**Background**

Our company gives stroke therapy in patients' homes and builds its own equipment in a small workshop. Therapists now move a limp right arm by hand, and tire before the patient has had enough repetitions. They need a worn, powered exoskeleton for the right elbow and the index and middle fingers, with its power supply carried on the body.

**Goals**

- Bend the elbow from straight to 120°. The therapist can narrow the travel at both ends, in steps of 20° or finer.
- Carry a limp forearm and hand with 0.5 kg in the hand. Allow 5 N m at the elbow with the forearm level, the device's own weight included. The upper arm normally hangs, but a straight arm lying level must also start.
- Go from straight to 90° within 1.5 s.
- Close each of the two fingers by at least 120°, knuckle and middle joint together, within 2 s. No drive may load a finger with more than 25 N.
- Run for 4 h at an average of 8 W.

**Constraints**

- Ten sets a year. Parts and materials should stay below 1,200 euros a set, with no money for tooling.
- At most 3 kg in all, with at most 0.4 kg below the elbow.
- The upper arm is about 80 × 90 mm across, and the wrist about 45 × 50 mm.
- Nothing stands out sideways more than 80 mm from the outer point of the elbow, so that the wearer can sit in an armchair.
- An emergency stop to ISO 13850 lies within reach of the left hand. After a stop or a power loss the loaded arm sinks at 30°/s or less.
- A carer can free the elbow and both fingers without tools.
- A mechanical stop holds the elbow drive's full torque.
- Used indoors in dry rooms, against sweating skin.

## Design

## What the limp arm asks for

The governing load is 5 N m at the elbow with the forearm level. With the upper arm hanging, that happens at 90°. A straight arm lying level asks for the same torque at 0°, but only briefly. The drive therefore needs a continuous rating for the first case and a short-time limit for the second.

## Where the elbow motor goes

| Option | Result |
|---|---|
| Servo on the elbow's axis | Joint 12 mm, hub 6, servo 45, and 21 to the elbow's point: 84 mm against 80. Loses. |
| Motor in the backpack, sheathed cable to a pulley of 35 mm radius | 5,000 / 35 = 143 N at the arm. If the sheath loses as much as I expect for the fingers (27 N in, 15 N out), that is 257 N at the pack. Loses. |
| Servo on the upper arm, with crank and rod | Flat, and the torque stays on the brace. Chosen. |

The servo stands ahead of the arm, with its axis 202 mm above the elbow and 82 mm forward. The linkage swings fore and aft.

## Giving the rod a lever on a straight arm

The crank is 105 mm long and the rod 240 mm. The forearm pin lies 84 mm below the elbow and 19 mm forward.

| Elbow | Rod's lever at elbow / crank | Crank torque for 5 N m | Elbow torque at 9 N m | Rod force at 9 N m |
|---|---|---|---|---|
| 0° | 61 / 99 mm | 8.1 N m | 5.5 N m | 91 N |
| 90° | 69 / 75 mm | 5.4 N m | 8.3 N m | 120 N |
| 120° | 38 / 34 mm | 4.5 N m | 10 N m | 265 N |

With the pin on the bar's middle line, the lever at 0° would be 48 mm. The level straight arm would then need 10 N m, which is over the servo's limit.

The servo is bought: 6.5 N m rated, limited to 9 N m. Its motor gives 6.2 mN m/A, and 0.0062 × 1,250 × 0.68 = 5.3 N m/A at the output, so 1.23 A makes the rating. At that load it turns at about 66°/s, and I plan on 60.

The rod is 5 mm stainless wire. It buckles at π²EI/L² = about 1,000 N, against 265 N. A 3 mm wire would buckle at 130 N. Its eyes close round bronze bushes.

## Stopping the servo before the wearer does

At the end of flexion, a tail on the crank's hub meets a polyurethane buffer clamped in a slot of the motor bracket. At 9 N m and a 20 mm lever the buffer takes 450 N. The load closes through hub, buffer and bracket, and doesn't reach rod or arm. The slot sets the stop from 75° to 120° of the elbow. In extension, and at flexion limits below 75°, the hinge's stop screws hold the drive through the rod.

The bracket is a flat 4 mm aluminium fork. I estimate 155 MPa at the rim of an ear hole. This is its weak spot and has to be tested. 5052-H32 yields at 193 MPa, which would leave little margin, so the bracket is cut from 7075-T6, which yields at about 500 MPa, and anodised like the crank.

## A hinge the therapist can narrow

The forearm bar's disc turns on an 8 mm stainless pin in a sintered bronze bush, between acetal washers. The rod's 265 N on 8 × 10 mm is about 3 MPa, before the edge load from the rod's plane, which lies 12 mm farther out.

Two M4 screws in a stainless plate run in grooves of the forearm bar. Five holes set the extension limit from 0° to 60°, and six set the flexion limit from 120° to 45°. Steps of 15° put the holes 6.3 mm apart on their 24 mm radius. Steps of 10° would leave 0.2 mm between threads.

## Bars and cuffs without tooling

The bars carry a lug, saddles, strap bridges and tie posts. Milled aluminium would need extra brackets, and a 200 × 32 × 14 mm bar would weigh 240 g instead of 90 g, which breaks the 0.4 kg limit below the elbow. Printed nylon makes each bar in one piece. The cuff shells are ABS sheet, cut flat and bent hot.

The upper cuff and strap stand 96 mm apart, so 10 N m puts about 104 N on each. Shell, cuff and closer make a closed ring round the arm.

## Finger motors off the forearm

Servos, spools and clutches on the forearm would add about 0.18 kg to an estimated 0.32 kg, and exceed 0.4 kg. They go into the backpack. Tendons run in 3 mm sheaths over the shoulder and under the wrist cuff.

- **Stroke:** a spool of 16 mm radius turning 200° takes in 56 mm.
- **Torque:** 27 N × 16 mm = 0.43 N m for 15 N at the finger. The servo gives 2 N m, so a slip clutch limits it. Set to 0.6 N m, it would pass about 21 N to the finger, but 0.6 / 0.016 = 37.5 N should the sheath lose nothing. The clutch is therefore set to 25 N × 16 mm = 0.4 N m, which leaves about 14 N after the expected loss.
- **Sheath thrust:** up to 2 × 25 = 50 N for both. It goes through two pegs into a palm stay screwed to the wrist shell, and not through the glove's cloth.
- **Opening:** an elastic cord on the back of each finger.

## Power, leads and stopping

An 11.1 V, 3.5 Ah pack holds 39 Wh. Its cells carry 8 A, so the main fuse is 7.5 A. The latching stop button sits in a yellow box on the left shoulder pad and opens the motor relay. The relay then lays the motor rail on 1 ohm, which brakes the elbow motor.

The servo's lead and the wires of the fingertips' touch sensors are tied to posts on the bars' rear edges, with loops for elbow and shoulder. Sockets with three, four and five pins prevent wrong connections.

## Materials and processes for ten sets

| Pieces | Material | Process and what it asks |
|---|---|---|
| Bars, housing, guides, palm stay, drive box, stop box | PA12 | Powder printed; bearing seats reamed, threads in brass inserts |
| Box lid | PETG | Filament printed on its flat face |
| Motor bracket, crank, hub | 7075, 7075, 6061 aluminium | Laser cut flat, then drilled; hub broached |
| Stop plate | 304 stainless | Laser cut, tapped |
| Hinge and crank pins, eye and lug bushes, ferrules, adjusters, spools, clutch hubs | 303 stainless, bronze, aluminium, brass, acetal | Turned |
| Rod | 304 stainless | Wire bent in one plane |
| Cuff shells | ABS | Cut flat, bent hot |
| Liners; cuffs, pads, straps | Foam; fabric | Cut flat, glued or sewn |
| Backpack, glove, servos, battery, buttons, release pin, hinge bush | As sold | Bought |

## Building and servicing

1. Fit inserts, hinge pin and stop plate; join the bars with washers and locknut; add the housing.
2. Screw on the bracket, slide in the servo from the front, then fit hub and buffer.
3. Pin the rod to the lug, then fit the crank and its E-clip.
4. Screw on the shells, sew the cuffs, and glue the liners over the stitches.
5. Build the glove and screw its stay to the wrist shell.
6. Fill the drive box, fix it in the backpack, strap on the stop box, lay the leads and clamp the tendons.
7. Set clutches, buffer and stops on a dummy arm before anyone wears it.

The therapist reaches the stop screws by taking off the housing's two screws.

## Check against the brief

| Target | Verdict |
|---|---|
| 0 to 120° | Missed with both arm straps on. Hinge and linkage reach 120°, but the arm pads meet at an estimated 95°, so the stop is delivered at 90°. Only a slim arm, or leaving off the lower strap, allows more. Pads and straps must become narrower and sit farther from the elbow; how far has to be worked out, and it raises the 104 N on upper cuff and strap. |
| Limits in steps of 20° or finer | Met: 15° |
| 5 N m, upper arm hanging | To be tested: about 5.5 N m at the crank, near 85°, against 6.5 rated, but the servo's continuous rating must be proved. |
| Straight arm lying level | To be tested: 8.1 N m against the 9 N m limit, for starting only |
| 90° in 1.5 s | 73° of crank at 60°/s is 1.2 s; with ramps, to be tested |
| Fingers 120° in 2 s | 135° planned, in 200 / 150 = 1.3 s; to be tested in the glove |
| 25 N on a finger | To be tested: 0.4 / 0.016 = 25 N if the sheath loses nothing. That leaves no room for the clutch's scatter, so its setting must come down by as much as the tests show |
| 4 h at 8 W | To be tested: 11.1 × 3.5 / 8 = 4.9 h when new, and 4 h down to about 82% of the cells' capacity. Cells of 3 Ah would give 4.2 h when new and fall short with age |
| 3 kg; 0.4 kg below the elbow | Estimated 2.6 and 0.32 kg; to be weighed |
| Fit on arm and wrist | To be tried on an arm: 82 × 88 mm in the upper cuff, where the foam must give the last 2 mm, and 45 × 50 mm inside glove and palm stay, without slack |
| 80 mm sideways | Met as drawn: 51 + 21 to the elbow's point = 72 mm, with the release pin's ring swung out. The guard still to come must keep within 80 mm too |
| ISO 13850 stop | Red latching button on yellow, opening contact, on the left shoulder pad; conformity and reach to be assessed |
| Sinks at 30°/s or less | Estimated 20°/s with the upper arm hanging; to be tested. Likely missed near a straight, level arm: the crank carries 8.1 N m instead of 5.4, and the elbow turns 99 / 61 = 1.6 times as fast as the crank instead of 75 / 69 = 1.1 times, which makes about 45°/s. The 1 ohm must be lowered before release. As the motor has 1.8 ohm of its own, even a dead short would leave about 45 × 1.8 / 2.8 = 29°/s, so tests must show whether a stronger brake is needed |
| Freed without tools | To be tested under load: one pull draws the rod's pin, and each sheath lifts out of its clip, whose arms may take a small set |
| Stop holds full torque | To be tested: in flexion the buffer holds it, if its screw grips the slot against about 390 N (the tightening torque has to be worked out), and the bracket yields at about 500 / 155 = 3.2 times the estimated stress; in extension the rod and a stop screw carry it |
| Dry rooms, sweat | Suits dry rooms; nothing is sealed, and sweat is to be tested |
| 1,200 euros | Not costed; a priced parts list is needed before release. Printing, flat laser parts, bent sheet and hobby-class finger servos serve it. |

One hazard is open: the crank swings to 199 mm ahead of the elbow's axis. It closes on the rod like scissors and can catch fingers, so a guard on the motor bracket must cover its swing and the hub's tail, yet leave the buffer's screw within reach; shape and weight have to be worked out. Other trade-offs: the elbow has no encoder of its own, so its angle comes from the crank's. The fingers close for exercise, and have no power grip.

The model that follows has neither the guard nor the narrower arm pads yet, and both hold up its release.

design.py (build123d, millimetres) builds the pieces and their assembly, and ends with product, the parts list, where each made piece names the folder of its shop programs. Part 1 of 4:

FILE: design.py
"""Wearable exoskeleton for the right elbow and two fingers: a hinged brace worked by a servo through a crank and rod
a tendon glove, and a backpack with the finger drives, the controller and the battery."""

import math
from functools import cache
from itertools import pairwise

from build123d import *

# The arm's frame: origin on the elbow axis, x toward the body, y backward, z toward the shoulder
ELBOW_AT = (-377, 0, 397)
ABDUCTION = 34
ELBOW_RANGE = 120
FLEXION_SET, FLEXION_LEAST = 90, 75  # the crank's stop as delivered, short of where the two arm pads meet, and its least setting

# Brace
BAR_W, BAR_T, BAR_EDGE = 32, 14, 4
UPPER_BAR_L, FOREARM_BAR_L = 224, 200
HINGE_D, HINGE_BLEND, CONDYLE_H = 70, 12, 7
LEAF_D, LEAF_T = 62, 11  # the forearm bar's disc, under the housing
JOGGLE = (40, 52, 54, 72)  # below the elbow: where the inner face and the outer face step in
BAR_TAPER_FROM = 150
HOUSING_H, HOUSING_EDGE, HOUSING_WALL, HOUSING_GAP = 25, 17, 2.5, 1.5
HOUSING_SCREW_R = 24
THRUST_D, THRUST_BORE, THRUST_T = 30, 8.3, 1
PIN_D, PIN_SEAT_D, PIN_HEAD_D, PIN_HEAD_H, PIN_THREAD, PIN_THREAD_L = 8, 9, 16, 3, 6, 10
PIN_HEAD_AT, END_PLAY = 17, 0.2  # at the elbow the locknut sets the end play
RUNNING_PLAY, PRESS, PRINT_GAP, LEAD_IN, EDGE = 0.06, 0.08, 0.5, 0.4, 0.3
HINGE_BUSH_D, HINGE_BUSH_L, HINGE_BUSH_SEAT = 12, 10, 11.9  # sintered bronze bush 8 x 12 x 10, in a seat reamed 15/32 inch
STOP_R, STOP_STEP, STOP_HOLES, STOP_SLOT_W, STOP_SLOT_DEEP = 24, 15, (5, 6), 8, 4  # extension stop at 0 to 60 deg, flexion stop at 120 to 45
STOP_PLATE_D, STOP_PLATE_BORE, STOP_PLATE_PLAY, STOP_PLATE_SCREW_R, STOP_PLATE_SCREWS = 58, 31, 0.6, 22, (10, 110, 232)  # uneven, so that it fits one way
STOP_RELIEF_W, STOP_RELIEF_DEEP = 5, 4  # for the stop screws' tips
TIE_POST_AT, TIE_POST_D, TIE_POST_L, TIE_POST_FOOT, TIE_TUNNEL, TIE_PINCH = (7, 21.5), 7, 10, 5, 4, 0.3  # the leads are tied into these posts on the bars' rear edges
UPPER_TIES, FOREARM_TIES = (150, 52), (-80, -132)
TIE_W, TIE_T, TIE_HEAD = 2.5, 1, (5, 4.7, 3.6)  # cable tie 2.5 x 100

# Saddles: each cuff and strap has a frame on its saddle, x toward the arm, leaning as the limb tapers
SADDLE_X, SADDLE_W, SADDLE_LEAN, SADDLE_BLEND, STRAP_X, STRAP_LEAN = 24, 20, 8, 1.8, 27, 14
UPPER_CUFF_AT, UPPER_STRAP_AT, LOWER_STRAP_AT, WRIST_CUFF_AT = 174, 78, -76, -177
SPREAD = 7  # the limb is oval: two centres, this far before and behind the bar
SHELL_T, SHELL_CORNER, SHELL_FROM = 3, 12, 125
CUFF_T, CUFF_CORNER, BINDING_W, BINDING_SEAM = 4, 14, 5, 0.4
CLOSER_W, CLOSER_T, CLOSER_CORNER = 50, 2, 5
UPPER_R, UPPER_SHELL_Z, UPPER_SCREWS, UPPER_LINER_T = 45, (-55, 41), (-38, 22), 5
UPPER_CUFF_W, UPPER_CUFF_ARC, UPPER_CLOSER_ARC, UPPER_CLOSER_Z, CLOSER_PATCH_TO = 85, (250, 150), (234, 110), 15, 248
WRIST_R, WRIST_OVAL, WRIST_SHELL_Z, WRIST_SCREWS, WRIST_LINER_T = 28, 9, (-30, 34), (-8, 20), 4
WRIST_CUFF_W, WRIST_CUFF_ARC, WRIST_FLAP_W, WRIST_FLAP_ARC = 72, (205, 350), 65, (298, 152)
SEAM_HOLE, SEAM_PITCH = 2.5, 8  # the cloth is stitched by hand through holes in the shells
# Seams: angle round the limb, middle, number of holes. The upper cuff is sewn to its shell's rear edge and its closer to the front edge, so that the two close a ring round the arm
UPPER_CUFF_SEAM, UPPER_CLOSER_SEAM = (134, 0, 9), (241, UPPER_CLOSER_Z, 6)
UPPER_SEAMS, WRIST_SEAMS = [UPPER_CUFF_SEAM, UPPER_CLOSER_SEAM], [(225, 0, 7), (136, 0, 7)]
STITCH_HOLE, STRAP_SEAM, WRIST_CLOSER_SEAM = 1.5, (350, 0, 6), (246, 0, 6)  # the rows of stitches that show on the straps
PAD_W, PAD_T, PAD_R, PAD_X, PAD_CORNER, PAD_ARC = 64, 5, 43, 47, 16, (220, 10)
STRAP_W, STRAP_T, STRAP_SLOT, BRIDGE_T, STRAP_SADDLE_L, STRAP_ARC = 50, 2, (52, 3.5), 3.5, 62, (340, 275)
SADDLE_ROOT, BRIDGE_ROOT = 0.8, 7  # below the bar's inner face: the forearm's bridge stands with one leg on the joggle

# Four-bar linkage
SERVO_AT = (-82, 202)  # y and z of the crank's axis
CRANK_L, CRANK_W, PLATE_T = 105, 24, 3
ROD_L, ROD_D, EYE_GAP = 240, 5, 40
LUG_AT = (84, 19)  # the forearm pin, below and ahead of the elbow's axis: set forward, it gives the rod a lever on the straight arm
LUG_D, LUG_ROOT, LUG_WINDOW, LUG_WINDOW_DEEP = 14, [(12, -11, 24, 14), (0, -14, 28, 24)], 9, 6  # the root's rows are x, y, length, width
PIVOT_D, PIVOT_THREAD, PIVOT_THREAD_L, PIVOT_AF, PIVOT_HOLE = 5, 4, 9.5, 8, 4.1
CRANK_PIN_COLLAR, CRANK_PIN_L = 5, 9
BUSH_D, BUSH_L, BUSH_FLANGE_D, BUSH_FLANGE_T = 7, 6, 10, 1
EYE_BORE, EYE_CHAMFER, EYE_PLAY = 5.1, 0.5, 0.5  # an eye can rock 1.8 deg on its pin
LUG_BUSH_D, LUG_BUSH_FLANGE_D = 8, 12
CLIP_GROOVE_D, CLIP_GROOVE_W = 4, 0.8
# Ball lock pin 5 x 20: grip, tip, balls and the width across them, shoulder, flattened end, and its hole's height and diameter
RELEASE_PIN = dict(grip=20, tip=6, ball=1.6, over=5.6, shoulder=(8, 2), tab=(10, 3), eye=(7.3, 2.4))
RING_D, RING_WIRE, RING_HANG = 22, 1.5, 50
HUB_T, HUB_CIRCLE, HUB_ARM, HUB_TIP_R = 6, 16, 24, 5
HUB_TAIL, HUB_TAIL_BLEND = 130, 3  # the hub's tail, this far round from the crank, meets the buffer
BUFFER_BACK, BUFFER_D, BUFFER_L, BUFFER_SPACER_D, BUFFER_THREAD = 24, 16, 20, 10, 5  # the crank's stop, in a slot this far behind its axis
BRACKET_OUT, BRACKET_T, BRACKET_L, BRACKET_FOOT, BRACKET_CORNER = 10, 4, 70, 52, 5
BRACKET_TAPER = (16, 42)  # behind the crank's axis: where the fork narrows to the foot
BRACKET_SEAT, BRACKET_SCREWS = (24, 44), (14, 32)  # across and along the bar
# Elbow servo: case length and width, ears, hole pitches, heights above and below the ears, axis from the near end, the lead's depth below the ears
ELBOW_SERVO = dict(length=46, width=24, ears=66, ear_t=3, pitch=(57, 12), hole=3.4, up=8, down=35, axis=18, collar=(16, 1.5), lead=19)
SPLINE_D, SPLINE_ROOT, SPLINE_TEETH, SPLINE_PLAY = 8, 7.4, 25, 0.04  # 25-tooth servo spline

# Glove: origin at the wrist cuff's lower edge, z toward the elbow, the palm toward -y; rows are z, x0, x1, y0, y1
HAND_X, HAND_TURN, GLOVE_T = 32, 35, 1.5
GAUNTLET_L = 52  # it reaches under the wrist cuff
STAY_T, STAY_COLLAR, STAY_TAPER, STAY_TONGUE, STAY_END, STAY_EDGE, STAY_CORNER = 3, (-28, 12), (-14, -42), 30, -80, -6, 8  # the palm stay, inside the glove
STAY_ANGLE, STAY_SCREWS, STAY_BOSS_D, WRIST_LINER_TO = 250, (-18, 6), 10, 232  # where it is screwed to the wrist shell, round and along it
THIMBLE_FROM, THIMBLE_T, THIMBLE_SLIT = 15, 0.9, (3, 18)  # inside the middle fingertip
PALM = [(-12, -42, 24, -27, 26), (-24, -45, 24, -25, 23), (-37, -48, 25, -24, 20), (-56, -55, 28, -25, 15), (-75, -61, 29, -26, 10),
        (-92, -63, 28, -26, 6), (-110, -65, 27, -25, 2), (-117, -62, 24, -20, -2)]
THUMB = [(-30, -40, -22, -12, 6), (-50, -62, -20, -23, 9), (-72, -78, -32, -29, 5), (-94, -86, -52, -30, -1), (-116, -92, -64, -31, -7),
         (-138, -98, -71, -33, -11), (-156, -103, -82, -34, -15), (-166, -102, -88, -32, -19), (-170, -98, -93, -28, -23)]
FINGER_R, FINGER_TIP_R, FINGER_TAPER, FINGER_CURL, KNUCKLE_STUB = 11.5, 10, 22, 10, 22
FINGERS = {"Index": dict(at=(-50, -12, -124), stall=29, tip=48), "Middle": dict(at=(-25, -12, -124), stall=33, tip=58)}
FREE_FINGERS = [((0, -11, -98), 11.5, 106, 0), ((17, -9, -88), 10, 91, 3)]  # ring and little: root, radius, length, spread
KNUCKLE_RANGE, MIDDLE_JOINT_RANGE = 65, 70
HEEL_GUIDE_AT, PALM_GUIDES, BACK_GUIDES = (-8, -55), {"Index": (-37, -108), "Middle": (-13, -98)}, {"Index": (-45, -92), "Middle": (-24, -92)}
GUIDE_L, GUIDE_W, GUIDE_T, GUIDE_EYE, GUIDE_BORE, STITCH_D = 15, 4.5, 1.4, 2.4, 2.4, 1.2
BAND_AT, BAND_W, BAND_T, BAND_STITCHES, MIDDLE_ANCHOR_AT = 18, 13, 1.6, (0, 60, 150), 22
FINGER_GUIDE_AT, EYE_TURN = {"Index": 15, "Middle": 15}, {"Index": 30, "Middle": 20}  # the tendon's eyes are turned toward its guide on the palm
HEEL_PLATE, HEEL_SEATS, HEEL_WALLS, HEEL_STITCHES = (26, 16, 2), (-3.7, 3.7), (3.5, 2.2), (21, 9)
HEEL_PEG_D, HEEL_PEG_L, HEEL_PEGS, HEEL_PEG_PLAY = 4, 4.3, 10, 0.6
GUIDE_STITCH_ANGLE = 26
CLIP_WALL, CLIP_MOUTH, CLIP_L = 1, 3.8, 8
SENSOR_W, SENSOR_T, SENSOR_AT, SENSOR_ARC = 8, 0.4, 15, 44  # on the finger's pad, this far from its end
TENDON_D, SHEATH_D = 1.2, 3
FERRULE_D, FERRULE_L, FERRULE_SEAT, FERRULE_BORE = 4.4, 10, 8, 1.6

# The wearer's trunk: origin on its middle plane at the elbow's height, x to the wearer's left, y backward
# Backpack: origin in the middle of the back panel, x to the wearer's right, y up, z backward
PACK_AT = (0, 118, 20)
PACK_OUTLINE = [(138, -215, 40), (165, -30, 300), (160, 215, 130)]  # half outline: x, y, corner radius
PACK_DEEP, FLAP_DEEP, PACK_T = 80, 50, 2
POCKET = (210, 170, 22, -95)  # width, height, depth and place of the outer pocket
SHOULDER_W, SHOULDER_T, SHOULDER_FRONT_L, SHOULDER_END_R = 66, 10, 176, 26
SHOULDER_END, SHOULDER_YAW, SHOULDER_TILT = (138, -85, 78), 38, 6
SHOULDER_WAY = [((112, -44, 290), (1, 0.5, -0.15)), ((96, 12, 304), (1, 0.25, -0.2)), ((78, 70, 270), (1, 0.1, -0.1)), ((64, 98, 218), (1, 0, 0)), ((60, PACK_AT[1], 186), (1, 0, 0))]
WEBBING_WAY = [((141, -80, 42), (0.5, 0.85, 0.1)), ((147, -50, 12), (0.1, 0.7, 0.7)), ((146, -10, -22), (0, 0.7, 0.7)), ((138, 45, -72), (0, 0.6, 0.8)), ((114, PACK_AT[1], -135), (0, 0, 1))]
WEBBING_W, WEBBING_T, WEBBING_SEAM, TAIL_L = 25, 1.5, (23, 1.5, 0.6), 202
TAIL_HANG = [(0, 0, -10), (-7, 0, -2)]
BUCKLE, BUCKLE_AT, TAIL_AT = (38, 34, 6), -8, -23
BUCKLE_WELL = 2
ZIP_W, ZIP_T, SLIDER_AT, SLIDER, ZIP_PULL, ZIP_PULL_LEAN = 6, 1.5, 18, (8, 12, 4), (5, 14, 1.5), 60
STIFFENER, LACE_HOLE, LACE_PITCH, LACE_EDGE, LACE_SPREAD = (250, 320, 5), 4, 12, 8, (120, 140)

# Drive box, all of it
BOX_Y, BOX_W, BOX_H, BOX_DEEP, BOX_WALL, BOX_FLOOR, BOX_CORNER, LID_T = -20, 200, 180, 70, 2.4, 3, 8, 3
LID_SCREWS, LID_HOLE, LID_RIB, LID_PLAY = (186, 166), 3.9, (2.4, 3), 0.8
FLOOR_SCREWS = [(side * x, y) for x, y in ((75, -79), (88, 66)) for side in (-1, 1)]  # where a driver reaches the floor
FINGER_SERVO = dict(length=40.4, width=20, ears=54.5, ear_t=2.5, pitch=(49.5, 10), hole=4.4, up=10, down=26.7, axis=10.1, collar=(13, 1.6), lead=23.7)
SERVO_SEAT, SPOOLS_AT, SPOOL_SENSE = 31, {"Index": (70, 48), "Middle": (22, 48)}, {"Index": -1, "Middle": 1}
PEDESTAL_L, LEAD_WINDOW, SERVO_SLIDE = (9, 13), (7.5, 9), 14
HORN_D, HORN_TOP, HORN_T, HORN_CIRCLE = 20, 16.6, 3, 14
CLUTCH_D, CLUTCH_SKIRT, CLUTCH_FACE, CLUTCH_BARREL, CLUTCH_TIP, CLUTCH_THREAD, CLUTCH_PLAY = 34, 2, 2, 5, 21, 5, 0.2  # heights from the horn's top
DISC_SPRING, DISC_SQUEEZE = (5.2, 10, 0.4, 0.7), 0.12  # DIN 2093 B 10: bore, outside, thickness, free height
SPOOL_D, SPOOL_T, SPOOL_R, SPOOL_GROOVE_W, SPOOL_GROOVE_Z, SPOOL_RECESS, SPOOL_BORE = 36, 8.5, 16, 1.5, 4.5, 5.5, 7
SPOOL_TURN, SPOOL_WRAP = 200, 45
LINE_CLAMP_R, LINE_HOLE_R, LINE_HOLE_ANGLE, LINE_HOLE_D = 13, 15.5, 25, 1.6
GUARD_GAP, GUARD_WALL, GUARD_LIP, GUARD_NOSE, GUARD_SCREWS = 0.6, 2, (1.5, 4.5, 11), (5.5, 28), 36  # its lip: from and to above the spool, inner radius
ADJUSTER_HEAD_D, ADJUSTER_HEAD_L, ADJUSTER_THREAD, ADJUSTER_THREAD_L, ADJUSTER_BORE, ADJUSTER_OUT = 9, 11, 5, 16, 2, 6
ADJUSTER_BOSS, GUSSET_L, GUSSET_T = (30, 10, 12), 45, 3
BOARD_AT, BOARD_W, BOARD_H, BOARD_T, BOARD_CORNER, BOARD_SCREWS, BOARD_SEAT = (34, -32), 112, 80, 1.6, 3, (104, 72), 9
PLUGS = {"battery": (-50, -20), "charger": (-50, -7), "switch": (-28, -34), "elbow": (49, -20), "Index": (40, 33), "Middle": (26, 33), "stop": (-19, 33), "sensors": (-3, 33)}
BATTERY_AT, BATTERY = (-60, -28), (56, 70, 20)
CLAMP_SCREWS, CLAMP_W, CLAMP_PAD_T, CLAMP_PAD_SQUEEZED = 84, 22, 5, 3.4
PANEL_Z, SOCKET_HOLE = 38, 12.4
STOP_SOCKET_X, SWITCH_X, CHARGE_X, ELBOW_SOCKET_Y, SENSOR_SOCKET_Y = -6, -42, -76, -66, 40
SOCKET_PINS = {"Servo": 3, "Stop": 4, "Sensor": 5}  # so that no plug fits another's socket
SWITCH_CUT = (28.7, 22.2)

# Stop box on the left shoulder pad
STOP_BOX, STOP_BOX_AT, STOP_BASE_T, STOP_BOX_WALL, STOP_BOX_SCREWS = (40, 72, 42), 121, 9, 2, 88
STOP_WING_W, STOP_WING_T = 7, 2
STOP_BUTTON_Y, TEACH_BUTTON_Y, CORD_GRIP_Z = -12, 20, 12
CORD_GRIP_HOLE = 8  # panel hole, diameter
CORD_GRIP_FLATS = 7.3  # panel hole, across its two flats
CORD_GRIP_PANEL = 1.6  # thickest panel; the thinnest is 0.8
CORD_GRIP_HEAD = 11  # head, largest width
CORD_GRIP_HEAD_T = 4.8  # head stands out from the panel
CORD_GRIP_LENGTH = 12  # length in all
CORD_GRIP_CORD_W = 3.8  # cord width
CORD_GRIP_CORD_H = 3.8  # cord height; equal to the width if round

# Cables, and their ways where nothing guides them
LEAD_D, STOP_LEAD_D, WIRE_D, CORE_D, POWER_WIRE_D, ELASTIC_D = 3.4, 3.8, 1.2, 1.6, 2.4, 2
SHEATH_WAY = [(-98, 160, 272), (-140, 100, 298), (-166, 15, 272), (-177, -38, 215)]  # over the shoulder
SHEATH_ANGLES = [[(1, 297, 2.5), (-0.8, 304, 3)], [(0.1, 304, 5), (-1, 291, 7)], [(0.9, 294, 5), (-1, 279, 3)], [(1, 310, 4), (-1, 303, 4)]]  # on the upper cuff, each strap and under the wrist cuff: place across it, angle round it, half their spread
BUNDLE_D, BUNDLE_PITCH = 3, 1.3  # the four sensor wires
SERVO_CORES = [(11, -79, 173), (16, -72, 171)]
SERVO_LEAD_LOOP = [(22, -65, 174), (27, -56, 170), (26, -47, 158), (15, -38, 146), (0, -30, 140), (-12, -26, 144), (-18, -18, 154), (-15, -5, 163), (-7, 11, 168), (3, 21, 165)]
LEAD_BEHIND_ARM = [(9, 32, 130), (24, 60, 116), (58, 76, 102), (94, 68, 88)]
LEAD_TO_PACK = [(-238, 38, -8), (-231, 44, -30)]
SHOULDER_LOOP = [(-220, 62, -90), (-215, 80, -155), (-215, 110, -180), (-215, 140, -155), (-208, 155, -105), (-185, 160, -84)]  # slack in the servo's lead for the raised arm
HAND_LOOP, HAND_LOOP_UP = [(-36, -73), (-32, -60), (-14, -59), (6, -58), (12, -46), (3, -36), (-12, -27)], 3  # x and z on the back of the hand: slack for the fingers' range
WIRES_OVER_WRIST = [(4, 42, -42), (-8, 38, 0), (-10, 30, 24)]
ELBOW_LOOP = [(7, 40, -58), (7, 96, -44), (7, 104, 8), (7, 46, 26)]  # slack for the elbow's range
WIRES_TO_PACK = [(-322, 40, 60), (-268, 62, 20), (-226, 102, -70), (-180, 140, -160), (-110, 165, -203), (0, 185, -208), (55, 200, -280), (98, 200, -345), (136, 200, -324), (122, 200, -283),
                 (152, 200, -236), (164, 198, -180), (170, 184, -138)]
STOP_LEAD_WAY = [(74, 140, 262), (84, 80, 288), (98, 12, 314), (116, -50, 296)]

CLEAR = {3: 3.4, 4: 4.5, 5: 5.5}  # clearance holes
M3_SINK = 6.8  # for an ISO 10642 head
CAP_HEAD = {3: 5.5, 4: 7, 5: 8.5}  # ISO 4762
LARGE_WASHER = (5.3, 15, 1)  # ISO 7093 M5
INSERT_L = {3: 6, 4: 8, 5: 8}  # brass heat-set inserts, in holes 1 larger than their thread
UP = (Align.CENTER, Align.CENTER, Align.MIN)
DOWN = (Align.CENTER, Align.CENTER, Align.MAX)
FLIP = Rot(180, 0, 0)


# ---------------------------------------------------------------- frames and places
def polar(r, angle):
    return Vector(r * math.cos(math.radians(angle)), r * math.sin(math.radians(angle)))


def facing(origin, z_dir, x_dir=None):
    return (Plane(origin, x_dir, z_dir) if x_dir else Plane(origin, z_dir=z_dir)).location


def lateral(x, y, z):
    """On the brace, with z pointing away from the arm and x toward the hand."""
    return facing((x, y, z), (-1, 0, 0), (0, 0, -1))


def station(z, x=SADDLE_X, lean=SADDLE_LEAN):
    return Pos(x, 0, z) * Rot(0, -lean, 0)


def grid(along_x, along_y):
    return [(i * along_x / 2, k * along_y / 2) for i in (-1, 1) for k in (-1, 1)]


def linkage(flexion):
    """The crank's and the rod's directions from the arm's axis, and the crank pin and the forearm pin as (down, forward)."""
    a, c = Vector(-SERVO_AT[1], -SERVO_AT[0]), Vector(LUG_AT).rotate(Axis.Z, flexion)
    span = (c - a).length
    crank = math.degrees(math.atan2((c - a).Y, (c - a).X) + math.acos((CRANK_L ** 2 + span ** 2 - ROD_L ** 2) / (2 * CRANK_L * span)))
    b = a + polar(CRANK_L, crank)
    return crank, math.degrees(math.atan2((c - b).Y, (c - b).X)), b, c


def crank_turn(flexion):
    return linkage(flexion)[0] - CRANK_ANGLE


def buffer_at(flexion):
    """Where the buffer stands in its slot to stop the crank at this flexion of the elbow."""
    tail = polar(1, linkage(flexion)[0] + HUB_TAIL)
    return Vector(-(HUB_TIP_R + BUFFER_D / 2 + BUFFER_BACK * tail.X) / tail.Y, -BUFFER_BACK)


CRANK_ANGLE, ROD_ANGLE, CRANK_PIN_AT, LUG_PIN_AT = linkage(0)
CRANK_RANGE = crank_turn(ELBOW_RANGE)
BUFFER_RANGE = [round(buffer_at(flexion).X - buffer_at(FLEXION_SET).X, 2) for flexion in (FLEXION_LEAST, ELBOW_RANGE)]
HUB_SEAT = ELBOW_SERVO["up"] + ELBOW_SERVO["collar"][1] + 0.5
EYE_AT = EYE_PLAY / 2 + BUSH_L - BUSH_FLANGE_T - ROD_D / 2  # from the face under a bush to the middle of the rod's eye
CRANK_EYE_X = BRACKET_OUT + HUB_SEAT + HUB_T - CRANK_PIN_COLLAR - EYE_AT
LUG_FACE = CRANK_EYE_X - EYE_AT  # both eyes run in one plane
LUG_H, LUG_BUSH_L = LUG_FACE - BUSH_FLANGE_T, RELEASE_PIN["grip"] - BUSH_L - EYE_PLAY
LUG_WINDOW_AT = LUG_FACE - LUG_BUSH_L - LUG_WINDOW / 2 + 0.5
BRACKET_Z, BRACKET_SEAT_H = UPPER_BAR_L - BRACKET_FOOT / 2, BRACKET_OUT - BRACKET_T
SERVO_TIE, WIRE_TIES = (UPPER_TIES[0], LEAD_D), [(z, BUNDLE_D) for z in (UPPER_TIES[1], *FOREARM_TIES)]
FERRULE_SOCKET, ADJUSTER_SOCKET = SHEATH_D + 0.1, FERRULE_D + 0.1
LEAF_OUT = THRUST_T + LEAF_T
HINGE_WASHER_AT = LEAF_OUT + END_PLAY + THRUST_T
PIN_JOURNAL_L = HINGE_WASHER_AT - 0.4  # it ends short of the steel washer, so that the nut can be set
STOP_ANGLES = [90 + ELBOW_RANGE / 2, 270 + ELBOW_RANGE / 2]  # the extension stop and the flexion stop, set for the whole range
STOP_ROWS = [[angle + sense * k * STOP_STEP for k in range(count)] for angle, sense, count in zip(STOP_ANGLES, (1, -1), STOP_HOLES)]
STRAP_POST = (STRAP_T - BRIDGE_T, SADDLE_W / 2 - 1, 1.5 * STRAP_T)  # the strap turns round the ends of the saddle's bridge
SPOOL_Z = SERVO_SEAT + HORN_TOP + CLUTCH_FACE
SPOOL_START = {name: 270 + SPOOL_SENSE[name] * (90 - SPOOL_WRAP - LINE_HOLE_ANGLE) for name in FINGERS}  # where the line's screw stands with the hand open
GUARD_AT = tuple(sum(axis) / 2 for axis in zip(*SPOOLS_AT.values()))
DISC_FITTED = DISC_SPRING[3] - DISC_SQUEEZE
TENDON_Z = SPOOL_Z + SPOOL_GROOVE_Z
TENDON_X = {name: SPOOLS_AT[name][0] + SPOOL_SENSE[name] * SPOOL_R for name in FINGERS}
CLAMP_Z = BOX_FLOOR + BATTERY[2] + CLAMP_PAD_SQUEEZED

ARM = Pos(*ELBOW_AT) * Rot(0, ABDUCTION, 0)
UPPER_CUFF, WRIST_CUFF = station(UPPER_CUFF_AT), station(WRIST_CUFF_AT)
STRAPS = [station(z, STRAP_X, STRAP_LEAN) for z in (UPPER_STRAP_AT, LOWER_STRAP_AT)]
HAND = ARM * WRIST_CUFF * Pos(HAND_X, 0, -WRIST_CUFF_W / 2) * Rot(0, 0, HAND_TURN)
CUFF_IN_HAND = HAND.inverse() * ARM * WRIST_CUFF
KNUCKLE = {name: Pos(*finger["at"]) * Rot(-FINGER_CURL, 0, 0) for name, finger in FINGERS.items()}
STALL = {name: HAND * KNUCKLE[name] for name in FINGERS}
TIP = {name: STALL[name] * Pos(0, 0, -FINGERS[name]["stall"]) for name in FINGERS}
TRUNK = Pos(0, 0, ELBOW_AT[2])
PACK = TRUNK * facing(PACK_AT, (0, 1, 0), (-1, 0, 0))
BOX = PACK * Pos(0, BOX_Y, PACK_T + STIFFENER[2])
BRACKET_HOLES = [(y, BRACKET_Z + z) for y, z in grid(*BRACKET_SCREWS)]
HUB_HOLES = [*(polar(HUB_CIRCLE / 2, a) for a in range(45, 360, 90)), Vector(HUB_ARM, 0)]
PACK_PORTS = {  # bound exits for the sheaths and leads: a point on the bag and the way out
    "sheaths": ((72, 208, 50), (0.32, 0.95, 0)), "stop": ((-72, 208, 50), (-0.32, 0.95, 0)),
    "servo": ((155, -98, 44), (0.99, -0.14, 0)), "sensors": ((-149, -140, 60), (-0.99, -0.14, 0))}


def ear_holes(servo):
    return [(servo["axis"] - servo["length"] / 2 + x, y) for x, y in grid(*servo["pitch"])]


def finger_servo_place(name):
    return Pos(*SPOOLS_AT[name], SERVO_SEAT) * Rot(0, 0, 90)


def top_wall(x, z=PANEL_Z):
    return facing((x, BOX_H / 2, z), (0, 1, 0), (1, 0, 0))


def side_wall(side, y):
    return facing((side * BOX_W / 2, y, PANEL_Z), (side, 0, 0), (0, 1, 0))


def on_ring(centre_x, r, angle, z):
    """On the front of a cuff or strap: z points outward, y along the arm."""
    out = polar(1, angle)
    return facing(Vector(centre_x, -SPREAD, z) + out * r, out, polar(1, angle + 90))


def chest(side):
    """In the trunk's frame, on a shoulder pad at its lower end: y up the pad, z forward; side 1 is the wearer's left."""
    return Pos(side * SHOULDER_END[0], *SHOULDER_END[1:]) * Rot(0, 0, side * SHOULDER_YAW) * Rot(90 - SHOULDER_TILT, 0, 0)


# ---------------------------------------------------------------- strips laid round the limb
def wrap(posts, start=None, end=None):
    """The middle line of a strip laid anticlockwise round posts (x, y, r), from one angle to another; without an angle it ends on the straight."""
    leaves = [math.degrees(math.atan2(y1 - y0, x1 - x0) - math.acos((r0 - r1) / math.hypot(x1 - x0, y1 - y0))) for (x0, y0, r0), (x1, y1, r1) in pairwise(posts)]
    angles = [leaves[0] if start is None else start, *leaves, leaves[-1] if end is None else end]
    line, last = [], None
    for (x, y, r), (a, b) in zip(posts, pairwise(angles)):
        turn = round(b - a, 9) % 360
        first, middle, final = (Vector(x, y) + polar(r, a + turn * k) for k in (0, 0.5, 1))
        if last is not None:
            line.append(Edge.make_line(last, first))
        if turn:
            line.append(Edge.make_three_point_arc(first, middle, final))
        last = final
    return line


def beside(edge, offset, start=0.0, end=1.0):
    points = [edge @ u + (edge % u).cross(Vector(0, 0, offset)) for u in (start, (start + end) / 2, end)]
    return Edge.make_three_point_arc(*points) if edge.geom_type == GeomType.CIRCLE else Edge.make_line(points[0], points[2])


def shortened(line, head, tail):
    line = [beside(line[0], 0, start=head / line[0].length), *line[1:]]
    return [*line[:-1], beside(line[-1], 0, end=1 - tail / line[-1].length)]


def strip_section(line, thickness):
    outer, inner = ([beside(edge, side * thickness / 2) for edge in line] for side in (1, -1))
    return Face(Wire([*outer, Edge.make_line(outer[-1] @ 1, inner[-1] @ 1), *inner, Edge.make_line(inner[0] @ 0, outer[0] @ 0)]))


def strip(line, thickness, width, corner):
    """A flat strip with round corners, bent along its middle line."""
    path = Wire(line)
    with BuildPart() as band:
        extrude(strip_section(line, thickness), amount=width / 2, both=True)
        for u, way in ((0.3 * corner / path.length, -1), (1 - 0.3 * corner / path.length, 1)):
            with BuildSketch(Plane(path @ u, (path % u) * way, (path % u).cross(Vector(0, 0, way)))):
                with Locations((0.3 * corner, 0)):
                    Rectangle(2 * corner, width + 2)
                with Locations((-1.7 * corner, 0)):
                    RectangleRounded(4 * corner, width + 0.02, corner, mode=Mode.SUBTRACT)
            extrude(amount=thickness / 2 + corner / 4, both=True, mode=Mode.SUBTRACT)
    return band.part


def oval(x, r, first_back=True):
    posts = [(x, SPREAD, r), (x, -SPREAD, r)]
    return posts if first_back else posts[::-1]


def bound(line, width):
    """A cuff's panel, and the binding that runs round its edge."""
    panel = dict(line=shortened(line, BINDING_W, BINDING_W), thickness=CUFF_T, width=width - 2 * BINDING_W, corner=CUFF_CORNER - BINDING_W)
    return panel, dict(line=line, thickness=CUFF_T, width=width, corner=CUFF_CORNER)


WRIST_X = WRIST_R + WRIST_OVAL
GAUNTLET_R = WRIST_R - SHELL_T - WRIST_LINER_T
CUFF_R = {"upper": UPPER_R + CUFF_T / 2, "wrist": WRIST_R + CUFF_T / 2}
BAR_CORNER = (BAR_EDGE - SADDLE_X * math.cos(math.radians(SADDLE_LEAN)) - (BAR_TAPER_FROM + WRIST_CUFF_AT) * math.sin(math.radians(SADDLE_LEAN)),
              BAR_W / 2 - BAR_EDGE, BAR_EDGE + CLOSER_T / 2)  # the forearm bar's end, as the wrist strap meets it
STOP_STRAP_X = (STOP_BOX[0] / 2 + 0.5, SHOULDER_W / 2 - 3.8)  # its ends, and where it turns round the pad
STRIPS = {
    "upper shell": dict(line=wrap(oval(UPPER_R, UPPER_R - SHELL_T / 2), SHELL_FROM, 270), thickness=SHELL_T, width=UPPER_SHELL_Z[1] - UPPER_SHELL_Z[0], corner=SHELL_CORNER),
    "upper liner": dict(line=wrap(oval(UPPER_R, UPPER_R - SHELL_T - UPPER_LINER_T / 2), SHELL_FROM + 2, 268), thickness=UPPER_LINER_T, width=UPPER_SHELL_Z[1] - UPPER_SHELL_Z[0] - 4, corner=SHELL_CORNER - 2),
    "upper closer": dict(line=wrap(oval(UPPER_R, UPPER_R + CUFF_T + CLOSER_T / 2, False), *UPPER_CLOSER_ARC), thickness=CLOSER_T, width=CLOSER_W, corner=CLOSER_CORNER),
    "closer patch": dict(line=wrap([(UPPER_R, -SPREAD, CUFF_R["upper"])], UPPER_CLOSER_ARC[0], CLOSER_PATCH_TO), thickness=CUFF_T, width=CLOSER_W, corner=CLOSER_CORNER),
    "wrist shell": dict(line=wrap(oval(WRIST_R, WRIST_R - SHELL_T / 2), SHELL_FROM, 270), thickness=SHELL_T, width=WRIST_SHELL_Z[1] - WRIST_SHELL_Z[0], corner=SHELL_CORNER - 4),
    "wrist liner": dict(line=wrap(oval(WRIST_R, WRIST_R - SHELL_T - WRIST_LINER_T / 2), SHELL_FROM + 2, WRIST_LINER_TO), thickness=WRIST_LINER_T, width=WRIST_SHELL_Z[1] - WRIST_SHELL_Z[0] - 4, corner=SHELL_CORNER - 4),
    "wrist closer": dict(line=wrap([(WRIST_X, SPREAD, WRIST_R + CUFF_T + CLOSER_T / 2), (WRIST_R, SPREAD, WRIST_R + CUFF_T + CLOSER_T / 2), BAR_CORNER, (BAR_CORNER[0], -BAR_CORNER[1], BAR_CORNER[2]),
                                    (WRIST_X, -SPREAD, WRIST_R + 2 * CUFF_T + CLOSER_T / 2)], 50, 345), thickness=CLOSER_T, width=CLOSER_W, corner=CLOSER_CORNER),
    "arm pad": dict(line=wrap(oval(PAD_X, PAD_R - PAD_T / 2, False), *PAD_ARC), thickness=PAD_T, width=PAD_W, corner=PAD_CORNER),
    "arm strap": dict(line=wrap([*oval(PAD_X, PAD_R + STRAP_T / 2, False), STRAP_POST, (STRAP_POST[0], -STRAP_POST[1], STRAP_POST[2]), (PAD_X, -SPREAD, PAD_R - PAD_T - STRAP_T / 2)], *STRAP_ARC),
                      thickness=STRAP_T, width=STRAP_W, corner=CLOSER_CORNER),
    "stop box strap": dict(line=wrap([(x, (STOP_WING_T - SHOULDER_T) / 2, (SHOULDER_T + STOP_WING_T + CLOSER_T) / 2) for x in (-STOP_STRAP_X[0], -STOP_STRAP_X[1], *STOP_STRAP_X[::-1])]),
                           thickness=CLOSER_T, width=CLOSER_W, corner=2),
}
STRIPS["upper cuff"], STRIPS["upper binding"] = bound(wrap(oval(UPPER_R, CUFF_R["upper"], False), *UPPER_CUFF_ARC), UPPER_CUFF_W)
STRIPS["wrist cuff"], STRIPS["wrist binding"] = bound(wrap([(WRIST_R, -SPREAD, CUFF_R["wrist"]), (WRIST_X, -SPREAD, CUFF_R["wrist"])], *WRIST_CUFF_ARC), WRIST_CUFF_W)
STRIPS["wrist flap"], STRIPS["flap binding"] = bound(wrap([(WRIST_X, -SPREAD, CUFF_R["wrist"] + CUFF_T), (WRIST_X, SPREAD, CUFF_R["wrist"]), (WRIST_R, SPREAD, CUFF_R["wrist"])], *WRIST_FLAP_ARC), WRIST_FLAP_W)
UPPER_SHELL_MID, WRIST_SHELL_MID = sum(UPPER_SHELL_Z) / 2, sum(WRIST_SHELL_Z) / 2
HEAD_ROOM = 9  # holes in the liners over the shells' screws


# ---------------------------------------------------------------- brace
def seats(places, diameter, depth):
    """Holes with a lead-in, from each place against its z axis."""
    r = diameter / 2
    with Locations(*places):
        add(turned([(0, 0), (r + LEAD_IN, 0), (r, -LEAD_IN), (r, -depth), (0, -depth)]), mode=Mode.SUBTRACT)


def insert_holes(places, thread):
    seats(places, thread + 1, INSERT_L[thread] + 1.5)


def saddle(frame, z0, z1, slotted=False):
    """A wedge on the bar's inner face that carries a shell, or a bridge for a strap."""
    with BuildPart() as block:
        with BuildSketch(Plane.YZ):
            with Locations((0, (z0 + z1) / 2)):
                RectangleRounded(SADDLE_W, z1 - z0, 4)
        extrude(amount=-STRAP_X)
        if slotted:
            with BuildSketch():
                with Locations((-STRAP_SLOT[1] / 2, 0)):
                    Rectangle(2 * BRIDGE_T + STRAP_SLOT[1], 2 * SADDLE_W)  # for 50 mm hook-and-loop webbing
                with Locations((-BRIDGE_T / 2, 0)):
                    SlotOverall(SADDLE_W - 1, BRIDGE_T, rotation=90, mode=Mode.SUBTRACT)
            extrude(amount=STRAP_SLOT[0] / 2, both=True, mode=Mode.SUBTRACT)
        split(bisect_by=Plane(frame.inverse() * Plane.YZ.offset(BAR_T - (BRIDGE_ROOT if slotted else SADDLE_ROOT)).location))
    return frame * block.part


def strap_saddle(frame):
    return saddle(frame, -STRAP_SADDLE_L / 2, STRAP_SADDLE_L / 2, slotted=True)


def tied_at(cable_d):
    """The y of a lead in its post's groove: it stands a little proud of the post, so that the tie bites into it."""
    return TIE_POST_AT[1] + (TIE_POST_D - cable_d) / 2 + TIE_PINCH


def tie_post(z, cable_d):
    """A grooved bridge on a bar's rear edge. A cable tie runs under it and over the lead."""
    x, y = TIE_POST_AT
    with BuildPart() as post:
        with BuildSketch(Plane.XY.offset(z)):
            with Locations((x, y)):
                Circle(TIE_POST_D / 2)
            with Locations((x, tied_at(cable_d))):
                Circle(cable_d / 2, mode=Mode.SUBTRACT)
                Rectangle(TIE_POST_D, TIE_POST_D, align=(Align.CENTER, Align.MIN), mode=Mode.SUBTRACT)
        extrude(amount=TIE_POST_L / 2, both=True)
        with Locations(*[(x, y, z + side * (TIE_POST_L + TIE_TUNNEL) / 4) for side in (-1, 1)]):
            Box(TIE_POST_FOOT, y - BAR_W / 2 + 1, (TIE_POST_L - TIE_TUNNEL) / 2, align=(Align.CENTER, Align.MAX, Align.CENTER))
    return post.part


def shell_screws(frame, heights):
    return [frame * facing((0, 0, z), (1, 0, 0)) for z in heights]


def stop_plate_screws():
    return [Pos(polar(STOP_PLATE_SCREW_R, angle)) for angle in STOP_PLATE_SCREWS]


def stop_grooves(arcs, width, depth):
    """Round the elbow's axis, each from one angle to another."""
    with BuildPart() as grooves:
        with BuildSketch():
            for start, end in arcs:
                SlotArc(CenterArc((0, 0), STOP_R, start, end - start), width)
        extrude(amount=depth)
    return grooves.part


def make_upper_bar():
    with BuildPart() as bar:
        with BuildSketch(Plane.YZ) as plan:
            Circle(HINGE_D / 2)
            with Locations((0, UPPER_BAR_L / 2)):
                RectangleRounded(BAR_W, UPPER_BAR_L, 7)
            fillet(plan.vertices().filter_by_position(Axis.Y, 20, HINGE_D / 2), HINGE_BLEND)
        extrude(amount=BAR_T)
        fillet(bar.edges().group_by(Axis.X)[0] + bar.edges().group_by(Axis.X)[-1], BAR_EDGE)
        with BuildSketch():  # smooth crown toward the elbow
            with BuildLine():
                rim = HINGE_D / 2 - BAR_EDGE - 1
                TangentArc((BAR_T + CONDYLE_H, 0), (BAR_T, rim), tangent=(0, 1))
                Polyline((BAR_T, rim), (BAR_T, 0), (BAR_T + CONDYLE_H, 0))
            make_face()
        revolve(axis=Axis.X)
        add(saddle(UPPER_CUFF, UPPER_SHELL_Z[0] + 4, UPPER_SHELL_Z[1] - 4))
        inner_face = bar.faces().filter_by(Plane.YZ).filter_by_position(Axis.X, BAR_T - 0.1, BAR_T + 0.1)[0]
        fillet(inner_face.inner_wires().sort_by(Axis.Z)[-1].edges(), SADDLE_BLEND)
        add(strap_saddle(STRAPS[0]))
        add([tie_post(*SERVO_TIE), tie_post(*WIRE_TIES[0])])
        with BuildSketch(Plane(lateral(0, 0, BRACKET_Z))):  # seat for the motor bracket
            RectangleRounded(*BRACKET_SEAT[::-1], 3)
        extrude(amount=BRACKET_SEAT_H)
        with Locations(lateral(PIN_HEAD_AT, 0, 0)):
            Cylinder(PIN_HEAD_D / 2 + 0.3, CONDYLE_H, align=DOWN, mode=Mode.SUBTRACT)
        seats([lateral(PIN_HEAD_AT, 0, 0) * FLIP], PIN_SEAT_D, PIN_HEAD_AT)
        with BuildSketch(Plane(lateral(0, 0, 0))):  # the stop plate lies flush in here
            Circle((STOP_PLATE_D + STOP_PLATE_PLAY) / 2)
            Circle((STOP_PLATE_BORE - STOP_PLATE_PLAY) / 2, mode=Mode.SUBTRACT)
        extrude(amount=-PLATE_T, mode=Mode.SUBTRACT)
        with Locations(lateral(PLATE_T + STOP_RELIEF_DEEP, 0, 0)):
            add(stop_grooves([(min(row), max(row)) for row in STOP_ROWS], STOP_RELIEF_W, STOP_RELIEF_DEEP), mode=Mode.SUBTRACT)
        insert_holes([lateral(PLATE_T, 0, 0) * place for place in stop_plate_screws()], 3)
        insert_holes([lateral(-BRACKET_SEAT_H, y, z) for y, z in BRACKET_HOLES] + shell_screws(UPPER_CUFF, UPPER_SCREWS), 4)
    return bar.part


def make_forearm_bar():
    lean = (FOREARM_BAR_L - BAR_TAPER_FROM) * math.tan(math.radians(SADDLE_LEAN))
    play = math.degrees((STOP_SLOT_W - CAP_HEAD[4]) / 2 / STOP_R)
    with BuildPart() as bar:
        with BuildSketch(Plane.XZ) as side:
            Polygon((-LEAF_OUT, -20), (-LEAF_OUT, -JOGGLE[2]), (0, -JOGGLE[3]), (0, -BAR_TAPER_FROM), (lean, -FOREARM_BAR_L), (BAR_T + 3, -FOREARM_BAR_L),
                    (BAR_T, -BAR_TAPER_FROM), (BAR_T, -JOGGLE[1]), (-THRUST_T, -JOGGLE[0]), (-THRUST_T, -20), align=None)
            fillet(side.vertices().filter_by_position(Axis.Y, -BAR_TAPER_FROM, -JOGGLE[0]), 10)
        extrude(amount=BAR_W / 2, both=True)
        fillet((bar.edges().group_by(Axis.Y)[0] + bar.edges().group_by(Axis.Y)[-1]).filter_by_position(Axis.Z, 1 - FOREARM_BAR_L, -21), BAR_EDGE)
        with Locations(lateral(-THRUST_T, 0, 0)):
            Cylinder(LEAF_D / 2, LEAF_T, align=UP)
        seats([lateral(-LEAF_OUT, 0, 0)], HINGE_BUSH_SEAT, LEAF_T)
        with Locations(lateral(-THRUST_T, 0, 0)):  # the stop screws' heads end the travel in these grooves
            add(stop_grooves([(angle - ELBOW_RANGE + play, angle - play) for angle in STOP_ANGLES], STOP_SLOT_W, STOP_SLOT_DEEP), mode=Mode.SUBTRACT)
        with Locations(*[lateral(-LEAF_OUT, 0, 0) * Pos(polar(STOP_R, angle)) for angle in (STOP_ANGLES[0] - play, STOP_ANGLES[1] - ELBOW_RANGE + play)]):
            Hole(STOP_SLOT_W / 2, LEAF_T)  # with the housing off and the elbow at the wanted end of travel, a stop screw goes in through here
        down, ahead = LUG_AT
        for x, y, length, width in (*LUG_ROOT, (-LUG_H, -ahead, LUG_D + 0.2, LUG_D)):  # the lug for the rod, on the bar's front edge
            with BuildSketch(Plane(lateral(x, y, -down))):
                SlotOverall(length, width)
        loft()
        with Locations(facing((-LUG_WINDOW_AT, LUG_WINDOW_DEEP - ahead, -down), (0, -1, 0))):
            Cylinder(LUG_WINDOW / 2, BAR_W, align=UP, mode=Mode.SUBTRACT)  # the release pin's balls lock in this window
        seats([lateral(-LUG_H, -ahead, -down)], LUG_BUSH_D, LUG_H - LUG_WINDOW_AT)
        add(saddle(WRIST_CUFF, -18, WRIST_SHELL_Z[1] - 4))
        add(strap_saddle(STRAPS[1]))
        add([tie_post(*tie) for tie in WIRE_TIES[1:]])
        insert_holes(shell_screws(WRIST_CUFF, WRIST_SCREWS), 4)
        insert_holes([lateral(-LEAF_OUT, 0, z) for z in (-HOUSING_SCREW_R, HOUSING_SCREW_R)], 3)
    return bar.part


def make_hinge_housing():
    seat = LEAF_OUT - HOUSING_GAP
    with BuildPart() as room:
        Cylinder(LEAF_D / 2 + PRINT_GAP, HOUSING_H - HOUSING_WALL, align=UP)
        fillet(room.edges().group_by(Axis.Z)[-1], HOUSING_H - HOUSING_WALL - seat)
        with Locations((-HOUSING_SCREW_R - 3, 0, seat), (HOUSING_SCREW_R + 3, 0, seat)):
            Box(16, 11, HOUSING_H, align=UP, mode=Mode.SUBTRACT)  # leaves the screws' bosses
    with BuildPart() as housing:
        Cylinder(HINGE_D / 2, HOUSING_H, align=UP)
        fillet(housing.edges().group_by(Axis.Z)[-1], HOUSING_EDGE)
        add(room.part, mode=Mode.SUBTRACT)
        with Locations((LEAF_D / 2, 0, 0)):
            Box(16, BAR_W + 2 * PRINT_GAP, seat + PRINT_GAP, align=UP, mode=Mode.SUBTRACT)  # the forearm bar comes out here
        with Locations((-HOUSING_SCREW_R, 0, HOUSING_H), (HOUSING_SCREW_R, 0, HOUSING_H)):
            CounterBoreHole(CLEAR[3] / 2, 3.3, HOUSING_H - seat - PLATE_T)
    return housing.part


def turned(outline):
    """A round piece from its half section: (radius, z) round the outline."""
    with BuildPart() as piece:
        with BuildSketch(Plane.XZ):
            Polygon(*outline, align=None)
        revolve(axis=Axis.Z)
    return piece.part


def hinge_pin_outline():
    head, seat, journal, thread = PIN_HEAD_D / 2, (PIN_SEAT_D + PRESS) / 2, (PIN_D - RUNNING_PLAY) / 2, PIN_THREAD / 2
    step, shoulder_z = PIN_HEAD_AT - 0.5, PIN_HEAD_AT + PIN_JOURNAL_L
    tip = shoulder_z + PIN_THREAD_L
    return [(0, -PIN_HEAD_H), (head - 1, -PIN_HEAD_H), (head, 1 - PIN_HEAD_H), (head, 0), (seat, 0), (seat, step - 1), (journal, step), (journal, shoulder_z - 0.3),
            (journal - 0.3, shoulder_z), (thread, shoulder_z), (thread, tip - 0.7), (thread - 0.7, tip), (0, tip)]


def make_hinge_pin():
    return turned(hinge_pin_outline())  # its seat is knurled


def make_stop_plate():
    with BuildPart() as plate:
        with BuildSketch():
            Circle(STOP_PLATE_D / 2)
            Circle(STOP_PLATE_BORE / 2, mode=Mode.SUBTRACT)
            with Locations(*[polar(STOP_R, angle) for row in STOP_ROWS for angle in row]):
                Circle(2, mode=Mode.SUBTRACT)  # M4
        extrude(amount=PLATE_T)
        with Locations(*[place * Pos(0, 0, PLATE_T) for place in stop_plate_screws()]):
            CounterSinkHole(CLEAR[3] / 2, M3_SINK / 2, PLATE_T, 90)
    return plate.part


def make_hinge_bush():
    with BuildPart() as bush:
        add(washer(PIN_D, HINGE_BUSH_D, HINGE_BUSH_L))
        chamfer(bush.edges().filter_by(GeomType.CIRCLE), 0.4)
    return bush.part


def make_thrust_washer():
    return washer(THRUST_BORE, THRUST_D, THRUST_T)


# ---------------------------------------------------------------- cuffs and straps
def screw_holes(heights, middle, diameter):
    """Holes of a shell or liner, as frames whose z axis goes through it, and diameters."""
    return [(place, diameter) for place in shell_screws(Location(), [z - middle for z in heights])]

def seam_holes(x, r, seams, middle, diameter=SEAM_HOLE):
    """Rows along the limb, on a strip of this radius whose centres lie at x."""
    return [(facing(Vector(x, math.copysign(SPREAD, 180 - angle), z - middle + (k - (count - 1) / 2) * SEAM_PITCH) + polar(r, angle), polar(1, angle)), diameter)
            for angle, z, count in seams for k in range(count)]


def stay_screws(r=WRIST_R, middle=0):
    """In the wrist cuff's frame, with z pointing outward."""
    return [on_ring(WRIST_R, r, STAY_ANGLE, z - middle) for z in STAY_SCREWS]


STRIP_HOLES = {
    "upper shell": screw_holes(UPPER_SCREWS, UPPER_SHELL_MID, CLEAR[4]) + seam_holes(UPPER_R, UPPER_R, UPPER_SEAMS, UPPER_SHELL_MID), "upper liner": screw_holes(UPPER_SCREWS, UPPER_SHELL_MID, HEAD_ROOM),
    "wrist shell": screw_holes(WRIST_SCREWS, WRIST_SHELL_MID, CLEAR[4]) + seam_holes(WRIST_R, WRIST_R, WRIST_SEAMS, WRIST_SHELL_MID), "wrist liner": screw_holes(WRIST_SCREWS, WRIST_SHELL_MID, HEAD_ROOM),
    "upper closer": seam_holes(UPPER_R, UPPER_R, [UPPER_CLOSER_SEAM], UPPER_CLOSER_Z, STITCH_HOLE),
    "wrist closer": seam_holes(WRIST_X, WRIST_R + 2 * CUFF_T, [WRIST_CLOSER_SEAM], 0, STITCH_HOLE), "arm strap": seam_holes(PAD_X, PAD_R, [STRAP_SEAM], 0, STITCH_HOLE)}


def holed_strip(name):
    with BuildPart() as piece:
        add(strip(**STRIPS[name]))
        for place, diameter in STRIP_HOLES[name]:
            with Locations(place):
                Cylinder(diameter / 2, 20, mode=Mode.SUBTRACT)
    return piece.part


def make_upper_shell():
    return holed_strip("upper shell")


def make_upper_liner():
    return holed_strip("upper liner")


def make_wrist_shell():
    with BuildPart() as shell:
        add(holed_strip("wrist shell"))
        with Locations(*stay_screws(middle=WRIST_SHELL_MID)):
            CounterSinkHole(CLEAR[3] / 2, M3_SINK / 2, 2 * SHELL_T, 90)
    return shell.part


def make_wrist_liner():
    return holed_strip("wrist liner")


def binding(name, panel):
    with BuildPart() as edge:
        add(strip(**STRIPS[name]))
        add(strip(**{**STRIPS[panel], "thickness": CUFF_T + 2}), mode=Mode.SUBTRACT)
        with Locations(STRIPS[name]["line"][-1] @ 1):
            Cylinder(2 * BINDING_W, BINDING_SEAM, mode=Mode.SUBTRACT)  # where its ends meet
    return edge.part


def make_upper_cuff():
    return strip(**STRIPS["upper cuff"])


def make_upper_binding():
    return binding("upper binding", "upper cuff")


def make_upper_closer():
    return holed_strip("upper closer")


def make_closer_patch():
    return strip(**STRIPS["closer patch"])


def make_wrist_cuff():
    return strip(**STRIPS["wrist cuff"])


def make_wrist_binding():
    return binding("wrist binding", "wrist cuff")


def make_wrist_flap():
    return strip(**STRIPS["wrist flap"])


def make_flap_binding():
    return binding("flap binding", "wrist flap")


def make_wrist_closer():
    return holed_strip("wrist closer")


def make_arm_pad():
    return strip(**STRIPS["arm pad"])


def make_arm_strap():
    return holed_strip("arm strap")


# ---------------------------------------------------------------- elbow drive
def make_motor_bracket():
    """A flat fork round the servo, with the crank's axis as its origin; its foot lies on the upper bar's seat."""
    length, width = ELBOW_SERVO["length"], ELBOW_SERVO["width"]
    middle, foot, back = ELBOW_SERVO["axis"] - length / 2, SERVO_AT[1] - UPPER_BAR_L, SERVO_AT[0] - BRACKET_SEAT[0] / 2
    top, bottom = middle - BRACKET_L / 2, middle + BRACKET_L / 2
    start, end = buffer_at(FLEXION_LEAST), buffer_at(ELBOW_RANGE)
    with BuildPart() as bracket:
        with BuildSketch() as outline:
            Polygon((bottom, width / 2), (top, width / 2), (top, -BRACKET_TAPER[0]), (foot, -BRACKET_TAPER[1]), (foot, back), (bottom, back), align=None)
            fillet(outline.vertices(), BRACKET_CORNER)
            with Locations((middle, width / 2)):
                RectangleRounded(length + 1, 2 * width + 1, 2, mode=Mode.SUBTRACT)
            fillet(outline.vertices().group_by(Axis.Y)[-1].sort_by(Axis.X)[1:3], 1.5)
            with Locations((start + end) / 2):
                SlotOverall(end.X - start.X + BUFFER_THREAD, CLEAR[BUFFER_THREAD], mode=Mode.SUBTRACT)
            with Locations(*[(SERVO_AT[1] - z, SERVO_AT[0] - y) for y, z in BRACKET_HOLES]):
                Circle(CLEAR[4] / 2, mode=Mode.SUBTRACT)
            with Locations(*ear_holes(ELBOW_SERVO)):
                Circle(CLEAR[3] / 2, mode=Mode.SUBTRACT)
        extrude(amount=BRACKET_T)
    return bracket.part


def make_buffer_spacer():
    with BuildPart() as spacer:
        add(washer(LARGE_WASHER[0], BUFFER_SPACER_D, BUFFER_L))
        chamfer(spacer.edges().filter_by(GeomType.CIRCLE), 0.2)
    return spacer.part


def make_buffer():
    return washer(BUFFER_SPACER_D, BUFFER_D, BUFFER_L)


def spline_outline(play=0.0):
    step = 360 / SPLINE_TEETH
    return [polar((d + play) / 2, (k + part) * step) for k in range(SPLINE_TEETH) for d, part in ((SPLINE_D, 0), (SPLINE_ROOT, 0.5))]


def hub_outline():
    with BuildSketch() as outline:
        add(Face(Wire(wrap([(0, 0, CRANK_W / 2), (HUB_ARM, 0, HUB_TIP_R), (0, 0, CRANK_W / 2)], 180, 180))))
        with Locations(polar(HUB_ARM / 2, HUB_TAIL)):
            SlotCenterToCenter(HUB_ARM, 2 * HUB_TIP_R, rotation=HUB_TAIL)
        fillet(outline.vertices().sort_by_distance(polar(CRANK_W / 2, HUB_TAIL))[:2], HUB_TAIL_BLEND)
    return outline.sketch


def make_motor_hub():
    with BuildPart() as hub:
        extrude(hub_outline(), amount=HUB_T, dir=(0, 0, 1))
        with BuildSketch():
            Polygon(*spline_outline(SPLINE_PLAY), align=None)
            with Locations(*HUB_HOLES):
                Circle(1.5)  # M3
        extrude(amount=HUB_T, mode=Mode.SUBTRACT)
        with Locations(FLIP):
            CounterSinkHole(SPLINE_ROOT / 2 - 0.1, SPLINE_D / 2 + LEAD_IN, HUB_T, 90)
    return hub.part


def make_crank():
    with BuildPart() as crank:
        with BuildSketch():
            with Locations((CRANK_L / 2, 0)):
                SlotCenterToCenter(CRANK_L, CRANK_W)
            Circle(CLEAR[4] / 2, mode=Mode.SUBTRACT)
            with Locations(*HUB_HOLES):
                Circle(CLEAR[3] / 2, mode=Mode.SUBTRACT)
            with Locations((CRANK_L, 0)):
                Circle(PIVOT_HOLE / 2, mode=Mode.SUBTRACT)
        extrude(amount=PLATE_T)
    return crank.part


def rod_path():
    """From the tip of the upper eye to the tip of the lower: eye, neck, the long straight, neck and eye."""
    r = (BUSH_D + ROD_D) / 2
    neck, far = Vector(r * math.sqrt(3), 0), Vector(ROD_L, 0)
    eye, bend = [polar(r, a) for a in (-EYE_GAP, 180, 30)], [polar(r, 30), neck + Vector(0, r) + polar(r, 240), neck]
    other = lambda points: [far - p for p in points[::-1]]
    with BuildLine() as path:
        ThreePointArc(*eye)
        ThreePointArc(*bend)
        Line(neck, far - neck)
        ThreePointArc(*other(bend))
        ThreePointArc(*other(eye))
    return path.wire()


def make_rod():
    path = rod_path()
    with BuildPart() as rod:
        with BuildSketch(Plane(path @ 0, z_dir=path % 0)):
            Circle(ROD_D / 2)
        sweep(path=path)
    return rod.part


def flanged_bush(bore, outside, flange, length, mouth):
    r, neck = bore / 2, length - BUSH_FLANGE_T
    return [(r + mouth, 0), (outside / 2 - EDGE, 0), (outside / 2, EDGE), (outside / 2, neck), (flange / 2, neck), (flange / 2, length), (r + mouth, length), (r, length - mouth), (r, mouth)]


def eye_bush_outline():
    return flanged_bush(EYE_BORE, BUSH_D, BUSH_FLANGE_D, BUSH_L, EYE_CHAMFER)


def make_eye_bush():
    return turned(eye_bush_outline())


def lug_bush_outline():
    return flanged_bush(PIVOT_D, LUG_BUSH_D + PRESS, LUG_BUSH_FLANGE_D, LUG_BUSH_L, EDGE)


def make_lug_bush():
    return turned(lug_bush_outline())


CLIP_GROOVE_Z = CRANK_PIN_COLLAR + BUSH_L + EYE_PLAY


def make_crank_pin():
    """A stud from hexagon bar: thread below z = 0, then the collar and the journal."""
    journal, thread, tip = (PIVOT_D - RUNNING_PLAY) / 2, PIVOT_THREAD / 2, CRANK_PIN_COLLAR + CRANK_PIN_L
    with BuildPart() as pin:
        with BuildSketch():
            RegularPolygon(PIVOT_AF / 2, 6, major_radius=False)
        extrude(amount=CRANK_PIN_COLLAR)
        add(turned([(0, -PIVOT_THREAD_L), (thread - 0.5, -PIVOT_THREAD_L), (thread, 0.5 - PIVOT_THREAD_L), (thread, 1), (journal, 1), (journal, tip - 0.5), (journal - 0.5, tip), (0, tip)]))
        with Locations((0, 0, CLIP_GROOVE_Z)):
            add(washer(CLIP_GROOVE_D, 2 * PIVOT_D, CLIP_GROOVE_W), mode=Mode.SUBTRACT)  # groove for DIN 6799 4
    return pin.part
